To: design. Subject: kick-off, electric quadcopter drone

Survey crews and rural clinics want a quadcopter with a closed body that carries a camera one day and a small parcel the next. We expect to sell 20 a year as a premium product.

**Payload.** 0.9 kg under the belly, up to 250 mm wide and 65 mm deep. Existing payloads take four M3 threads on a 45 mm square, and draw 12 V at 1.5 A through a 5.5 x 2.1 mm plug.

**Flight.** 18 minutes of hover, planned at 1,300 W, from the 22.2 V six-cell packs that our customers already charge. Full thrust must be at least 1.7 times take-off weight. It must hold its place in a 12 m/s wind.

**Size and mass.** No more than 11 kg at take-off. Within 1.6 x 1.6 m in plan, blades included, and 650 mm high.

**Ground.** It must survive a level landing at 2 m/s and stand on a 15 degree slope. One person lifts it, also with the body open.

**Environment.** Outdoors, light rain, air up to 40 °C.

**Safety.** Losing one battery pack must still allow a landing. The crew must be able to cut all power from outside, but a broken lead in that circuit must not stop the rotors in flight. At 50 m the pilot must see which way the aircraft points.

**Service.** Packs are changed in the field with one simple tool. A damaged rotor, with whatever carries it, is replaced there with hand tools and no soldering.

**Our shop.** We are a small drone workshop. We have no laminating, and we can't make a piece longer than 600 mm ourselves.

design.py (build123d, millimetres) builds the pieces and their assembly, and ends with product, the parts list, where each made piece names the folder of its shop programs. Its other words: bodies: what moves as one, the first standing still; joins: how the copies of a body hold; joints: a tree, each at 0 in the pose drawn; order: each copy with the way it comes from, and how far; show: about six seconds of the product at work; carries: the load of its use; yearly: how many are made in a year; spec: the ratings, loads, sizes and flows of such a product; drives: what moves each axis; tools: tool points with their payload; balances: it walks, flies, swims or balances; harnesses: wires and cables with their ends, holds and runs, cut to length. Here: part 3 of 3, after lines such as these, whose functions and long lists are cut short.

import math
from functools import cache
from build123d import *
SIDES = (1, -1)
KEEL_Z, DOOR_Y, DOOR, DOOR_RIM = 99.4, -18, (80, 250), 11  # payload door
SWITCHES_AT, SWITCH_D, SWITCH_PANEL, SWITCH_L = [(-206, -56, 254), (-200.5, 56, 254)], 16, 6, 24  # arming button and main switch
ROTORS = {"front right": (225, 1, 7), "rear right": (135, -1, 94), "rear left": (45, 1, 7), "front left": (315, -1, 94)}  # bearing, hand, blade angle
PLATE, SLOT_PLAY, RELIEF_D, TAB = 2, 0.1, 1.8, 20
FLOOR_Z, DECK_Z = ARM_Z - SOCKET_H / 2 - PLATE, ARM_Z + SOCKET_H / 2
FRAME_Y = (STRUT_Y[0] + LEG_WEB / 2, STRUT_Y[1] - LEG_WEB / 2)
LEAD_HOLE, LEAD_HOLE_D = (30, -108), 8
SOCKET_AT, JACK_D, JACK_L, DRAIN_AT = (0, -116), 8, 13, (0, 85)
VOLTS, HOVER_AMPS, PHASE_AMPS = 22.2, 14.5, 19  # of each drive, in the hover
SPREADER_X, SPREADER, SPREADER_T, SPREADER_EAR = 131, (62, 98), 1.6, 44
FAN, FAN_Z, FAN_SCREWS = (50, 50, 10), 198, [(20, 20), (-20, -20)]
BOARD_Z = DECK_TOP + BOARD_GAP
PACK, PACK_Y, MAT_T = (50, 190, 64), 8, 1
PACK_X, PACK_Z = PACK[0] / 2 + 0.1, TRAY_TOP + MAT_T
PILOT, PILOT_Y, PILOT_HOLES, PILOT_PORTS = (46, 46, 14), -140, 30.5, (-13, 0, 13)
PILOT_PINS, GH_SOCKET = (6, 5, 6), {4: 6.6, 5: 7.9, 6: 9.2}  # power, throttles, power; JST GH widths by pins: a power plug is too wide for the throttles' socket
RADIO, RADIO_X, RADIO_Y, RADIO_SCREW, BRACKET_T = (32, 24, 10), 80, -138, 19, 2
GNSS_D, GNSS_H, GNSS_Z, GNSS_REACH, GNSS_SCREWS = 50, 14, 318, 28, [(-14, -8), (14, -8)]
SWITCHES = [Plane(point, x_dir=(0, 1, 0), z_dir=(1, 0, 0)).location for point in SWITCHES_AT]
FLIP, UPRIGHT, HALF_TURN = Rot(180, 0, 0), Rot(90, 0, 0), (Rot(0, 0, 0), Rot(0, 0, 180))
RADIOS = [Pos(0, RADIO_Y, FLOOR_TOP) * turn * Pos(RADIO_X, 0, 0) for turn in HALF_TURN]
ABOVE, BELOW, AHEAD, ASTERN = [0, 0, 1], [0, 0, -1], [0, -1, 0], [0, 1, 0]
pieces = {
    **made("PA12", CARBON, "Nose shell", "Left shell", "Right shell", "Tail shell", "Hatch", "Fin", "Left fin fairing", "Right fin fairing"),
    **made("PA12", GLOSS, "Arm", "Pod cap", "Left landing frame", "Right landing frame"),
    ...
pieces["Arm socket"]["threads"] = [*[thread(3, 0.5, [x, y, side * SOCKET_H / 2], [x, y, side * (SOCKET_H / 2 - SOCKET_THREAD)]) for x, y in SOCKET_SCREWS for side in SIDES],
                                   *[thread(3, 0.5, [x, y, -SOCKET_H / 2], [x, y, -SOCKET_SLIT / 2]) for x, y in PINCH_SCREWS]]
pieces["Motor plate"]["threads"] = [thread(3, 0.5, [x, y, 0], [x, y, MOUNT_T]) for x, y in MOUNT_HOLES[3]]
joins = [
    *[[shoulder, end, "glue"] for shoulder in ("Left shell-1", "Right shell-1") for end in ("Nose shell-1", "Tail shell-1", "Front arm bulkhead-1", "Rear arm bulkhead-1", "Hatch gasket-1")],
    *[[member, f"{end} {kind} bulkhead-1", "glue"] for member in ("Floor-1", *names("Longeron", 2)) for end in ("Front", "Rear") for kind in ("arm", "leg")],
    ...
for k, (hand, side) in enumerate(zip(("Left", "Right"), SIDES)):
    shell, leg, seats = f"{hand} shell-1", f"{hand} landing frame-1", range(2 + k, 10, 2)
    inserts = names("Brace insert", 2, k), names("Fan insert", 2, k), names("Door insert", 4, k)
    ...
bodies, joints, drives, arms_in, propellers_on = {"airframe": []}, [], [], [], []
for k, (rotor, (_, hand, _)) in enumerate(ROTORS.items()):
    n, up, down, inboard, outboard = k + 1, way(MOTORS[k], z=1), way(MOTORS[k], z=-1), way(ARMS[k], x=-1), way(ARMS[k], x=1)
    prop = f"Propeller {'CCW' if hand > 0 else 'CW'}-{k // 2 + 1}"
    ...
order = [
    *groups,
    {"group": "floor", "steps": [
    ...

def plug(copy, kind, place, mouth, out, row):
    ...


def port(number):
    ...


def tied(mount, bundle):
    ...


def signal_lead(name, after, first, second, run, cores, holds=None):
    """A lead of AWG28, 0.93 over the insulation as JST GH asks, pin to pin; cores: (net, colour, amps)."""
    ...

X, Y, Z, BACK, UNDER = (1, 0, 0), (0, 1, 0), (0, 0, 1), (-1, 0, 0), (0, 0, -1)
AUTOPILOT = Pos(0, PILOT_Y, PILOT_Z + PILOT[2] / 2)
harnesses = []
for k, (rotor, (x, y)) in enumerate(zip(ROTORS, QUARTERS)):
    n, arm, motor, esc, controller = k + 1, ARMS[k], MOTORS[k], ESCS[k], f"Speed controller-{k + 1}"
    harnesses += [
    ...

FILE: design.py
for k, side in enumerate(SIDES):
    n, unit = k + 1, ("Telemetry radio-1", "Control receiver-1")[k]
    harnesses += [
        {"name": f"Pack {n}", "after": f"Battery-{n}",
         "ends": {"pack": {**plug(f"Battery-{n}", "lead", Pos(side * PACK_X, PACK_Y, PACK_Z), (0, PACK[1] / 2, PACK[2] / 2), Y, X), "pitch": 6.4}, "board": {**port(n), "keyed": "label"}},
         "runs": [["pack", 110, [side * PACK_X, PACK_Y + PACK[1] / 2 + 45, PACK_Z + 10], "board"]],
         "wires": [["GND", "pack.1", "board.1", "AWG8 silicone black", 2 * HOVER_AMPS], [f"PACK{n}", "pack.2", "board.2", "AWG8 silicone red", 2 * HOVER_AMPS]]},
        signal_lead(f"Fan {n}", "Board screw-1", port(15 + n), {**plug(f"Fan-{n}", "lead", Pos(side * SPREADER_X, 0, FAN_Z), (-side * FAN[0] / 2, -14, FAN[2] / 2), (-side, 0, 0), Y), "pitch": 1.2},
                    [115, [side * 83, -34, FLOOR_Z], [side * 78, -36, BOARD_Z]], [(f"FAN{n}", "red", 0.06), ("GND", "black", 0.06)]),
        signal_lead(f"Autopilot power {n}", "Autopilot screw-1", port(12 + side), plug("Autopilot-1", "JST GH 6", AUTOPILOT, (PILOT_PORTS[1 + side], PILOT[1] / 2, 0), Y, X), [46],
                    [*[(f"+5V{n}", "red", 0.45)] * 2, (f"CURRENT{n}", "yellow", 0.01), (f"VOLTAGE{n}", "white", 0.01), *[("GND", "black", 0.45)] * 2]),
        signal_lead(unit[:-2], unit, plug("Autopilot-1", "JST GH 4", AUTOPILOT * HALF_TURN[k], (PILOT[0] / 2, 0, 0), X, Y),
                    plug(unit, "JST GH 4", RADIOS[k], (-RADIO[0] / 2, 0, BRACKET_T + RADIO[2] / 2), BACK, Y), [42],
                    [("+5V", "red", 0.1), (f"TX{n}>RX{n}", "yellow", 0.01), (f"RX{n}>TX{n}", "white", 0.01), ("GND", "black", 0.1)])]
harnesses += [
    signal_lead("Throttles", "Autopilot screw-1", port(12), plug("Autopilot-1", f"JST GH {PILOT_PINS[1]}", AUTOPILOT, (0, PILOT[1] / 2, 0), Y, X), [46],
                [*[(f"PWM{n}", "white", 0.01) for n in (1, 2, 3, 4)], ("GND", "black", 0.04)]),
    signal_lead("Satellite receiver", "GNSS receiver-1", plug("Autopilot-1", "JST GH 6", AUTOPILOT, (0, 0, PILOT[2] / 2), Z, X),
                plug("GNSS receiver-1", "JST GH 6", Pos(0, FRAME_Y[0] + GNSS_REACH, GNSS_Z), (0, GNSS_D / 2, GNSS_H / 2), Y, X), [95],
                [("+5V", "red", 0.2), ("TX3>RX3", "yellow", 0.01), ("RX3>TX3", "white", 0.01), ("SCL", "green", 0.01), ("SDA", "blue", 0.01), ("GND", "black", 0.2)]),
    signal_lead("Arming switch", "Autopilot screw-1", plug("Autopilot-1", "JST GH 4", AUTOPILOT, (PILOT_PORTS[0], 0, PILOT[2] / 2), Z, X),
                {**plug("Arming switch-1", "lead", SWITCHES[0], (0, 0, SWITCH_L), Z, X), "pitch": 2}, [125, "tie", 125],
                [("+3V3", "red", 0.02), ("BUTTON", "yellow", 0.01), ("LAMP", "white", 0.01), ("GND", "black", 0.01)], {"tie": tied(8, 2.3)}),
    signal_lead("Main switch", "Board screw-1", port(14), {**plug("Main switch-1", "lead", SWITCHES[1], (0, 0, SWITCH_L), Z, X), "pitch": 2}, [29, "tie", 115],
                [("OFF1", "yellow", 0.01), *[("GND", "black", 0.01)] * 2, ("OFF2", "white", 0.01)], {"tie": tied(9, 2.3)}),
    {"name": "Payload", "after": "Board screw-1",
     "ends": {"board": {**port(15), "fitted_in_place": True}, "socket": {**plug("Payload socket-1", "solder", Pos(*SOCKET_AT, KEEL_Z - PLATE), (0, 0, JACK_L), Z, X), "pitch": 3}},
     "holds": {"grommet": {"by": "Floor grommet-1", "at": [*LEAD_HOLE, FLOOR_Z + PLATE / 2], "along": ABOVE}, "tie": {**tied(10, 3), "after": "@door"}},
     "runs": [{"via": ["board", 60, "grommet", 175, "tie", 50, "socket"], "cover": "twisted"}],
     "wires": [["+12V", "board.1", "socket.1", "AWG22 silicone red", 1.5], ["GND", "board.2", "socket.2", "AWG22 silicone black", 1.5]]}]

product = {
    "name": "Carbon quadcopter",
    "yearly": 20,
    "pieces": pieces,
    "bodies": bodies,
    "joins": joins,
    "joints": joints,
    "drives": drives,
    "balances": True,
    "tools": [{"on": "Payload plate-1", "at": [0, 0, KEEL_Z - PLATE], "payload_kg": 0.9}],
    "carries": [{"on": ["Payload plate-1"], "newtons": 9}],
    "order": order,
    "harnesses": harnesses,
    "show": [{"move": dict(zip(ROTORS, turns)), "seconds": seconds, "steady": True}
             for turns, seconds in (((270, 270, 270, 270), 1), ((1350, 1350, 1350, 1350), 2), ((1980, 2340, 2340, 1980), 1.5), ((2880, 2880, 3240, 2520), 1.5))],
    "spec": {"grams": 8000, "volts": VOLTS, "watts": 1300, "run_hours": 0.3},
}
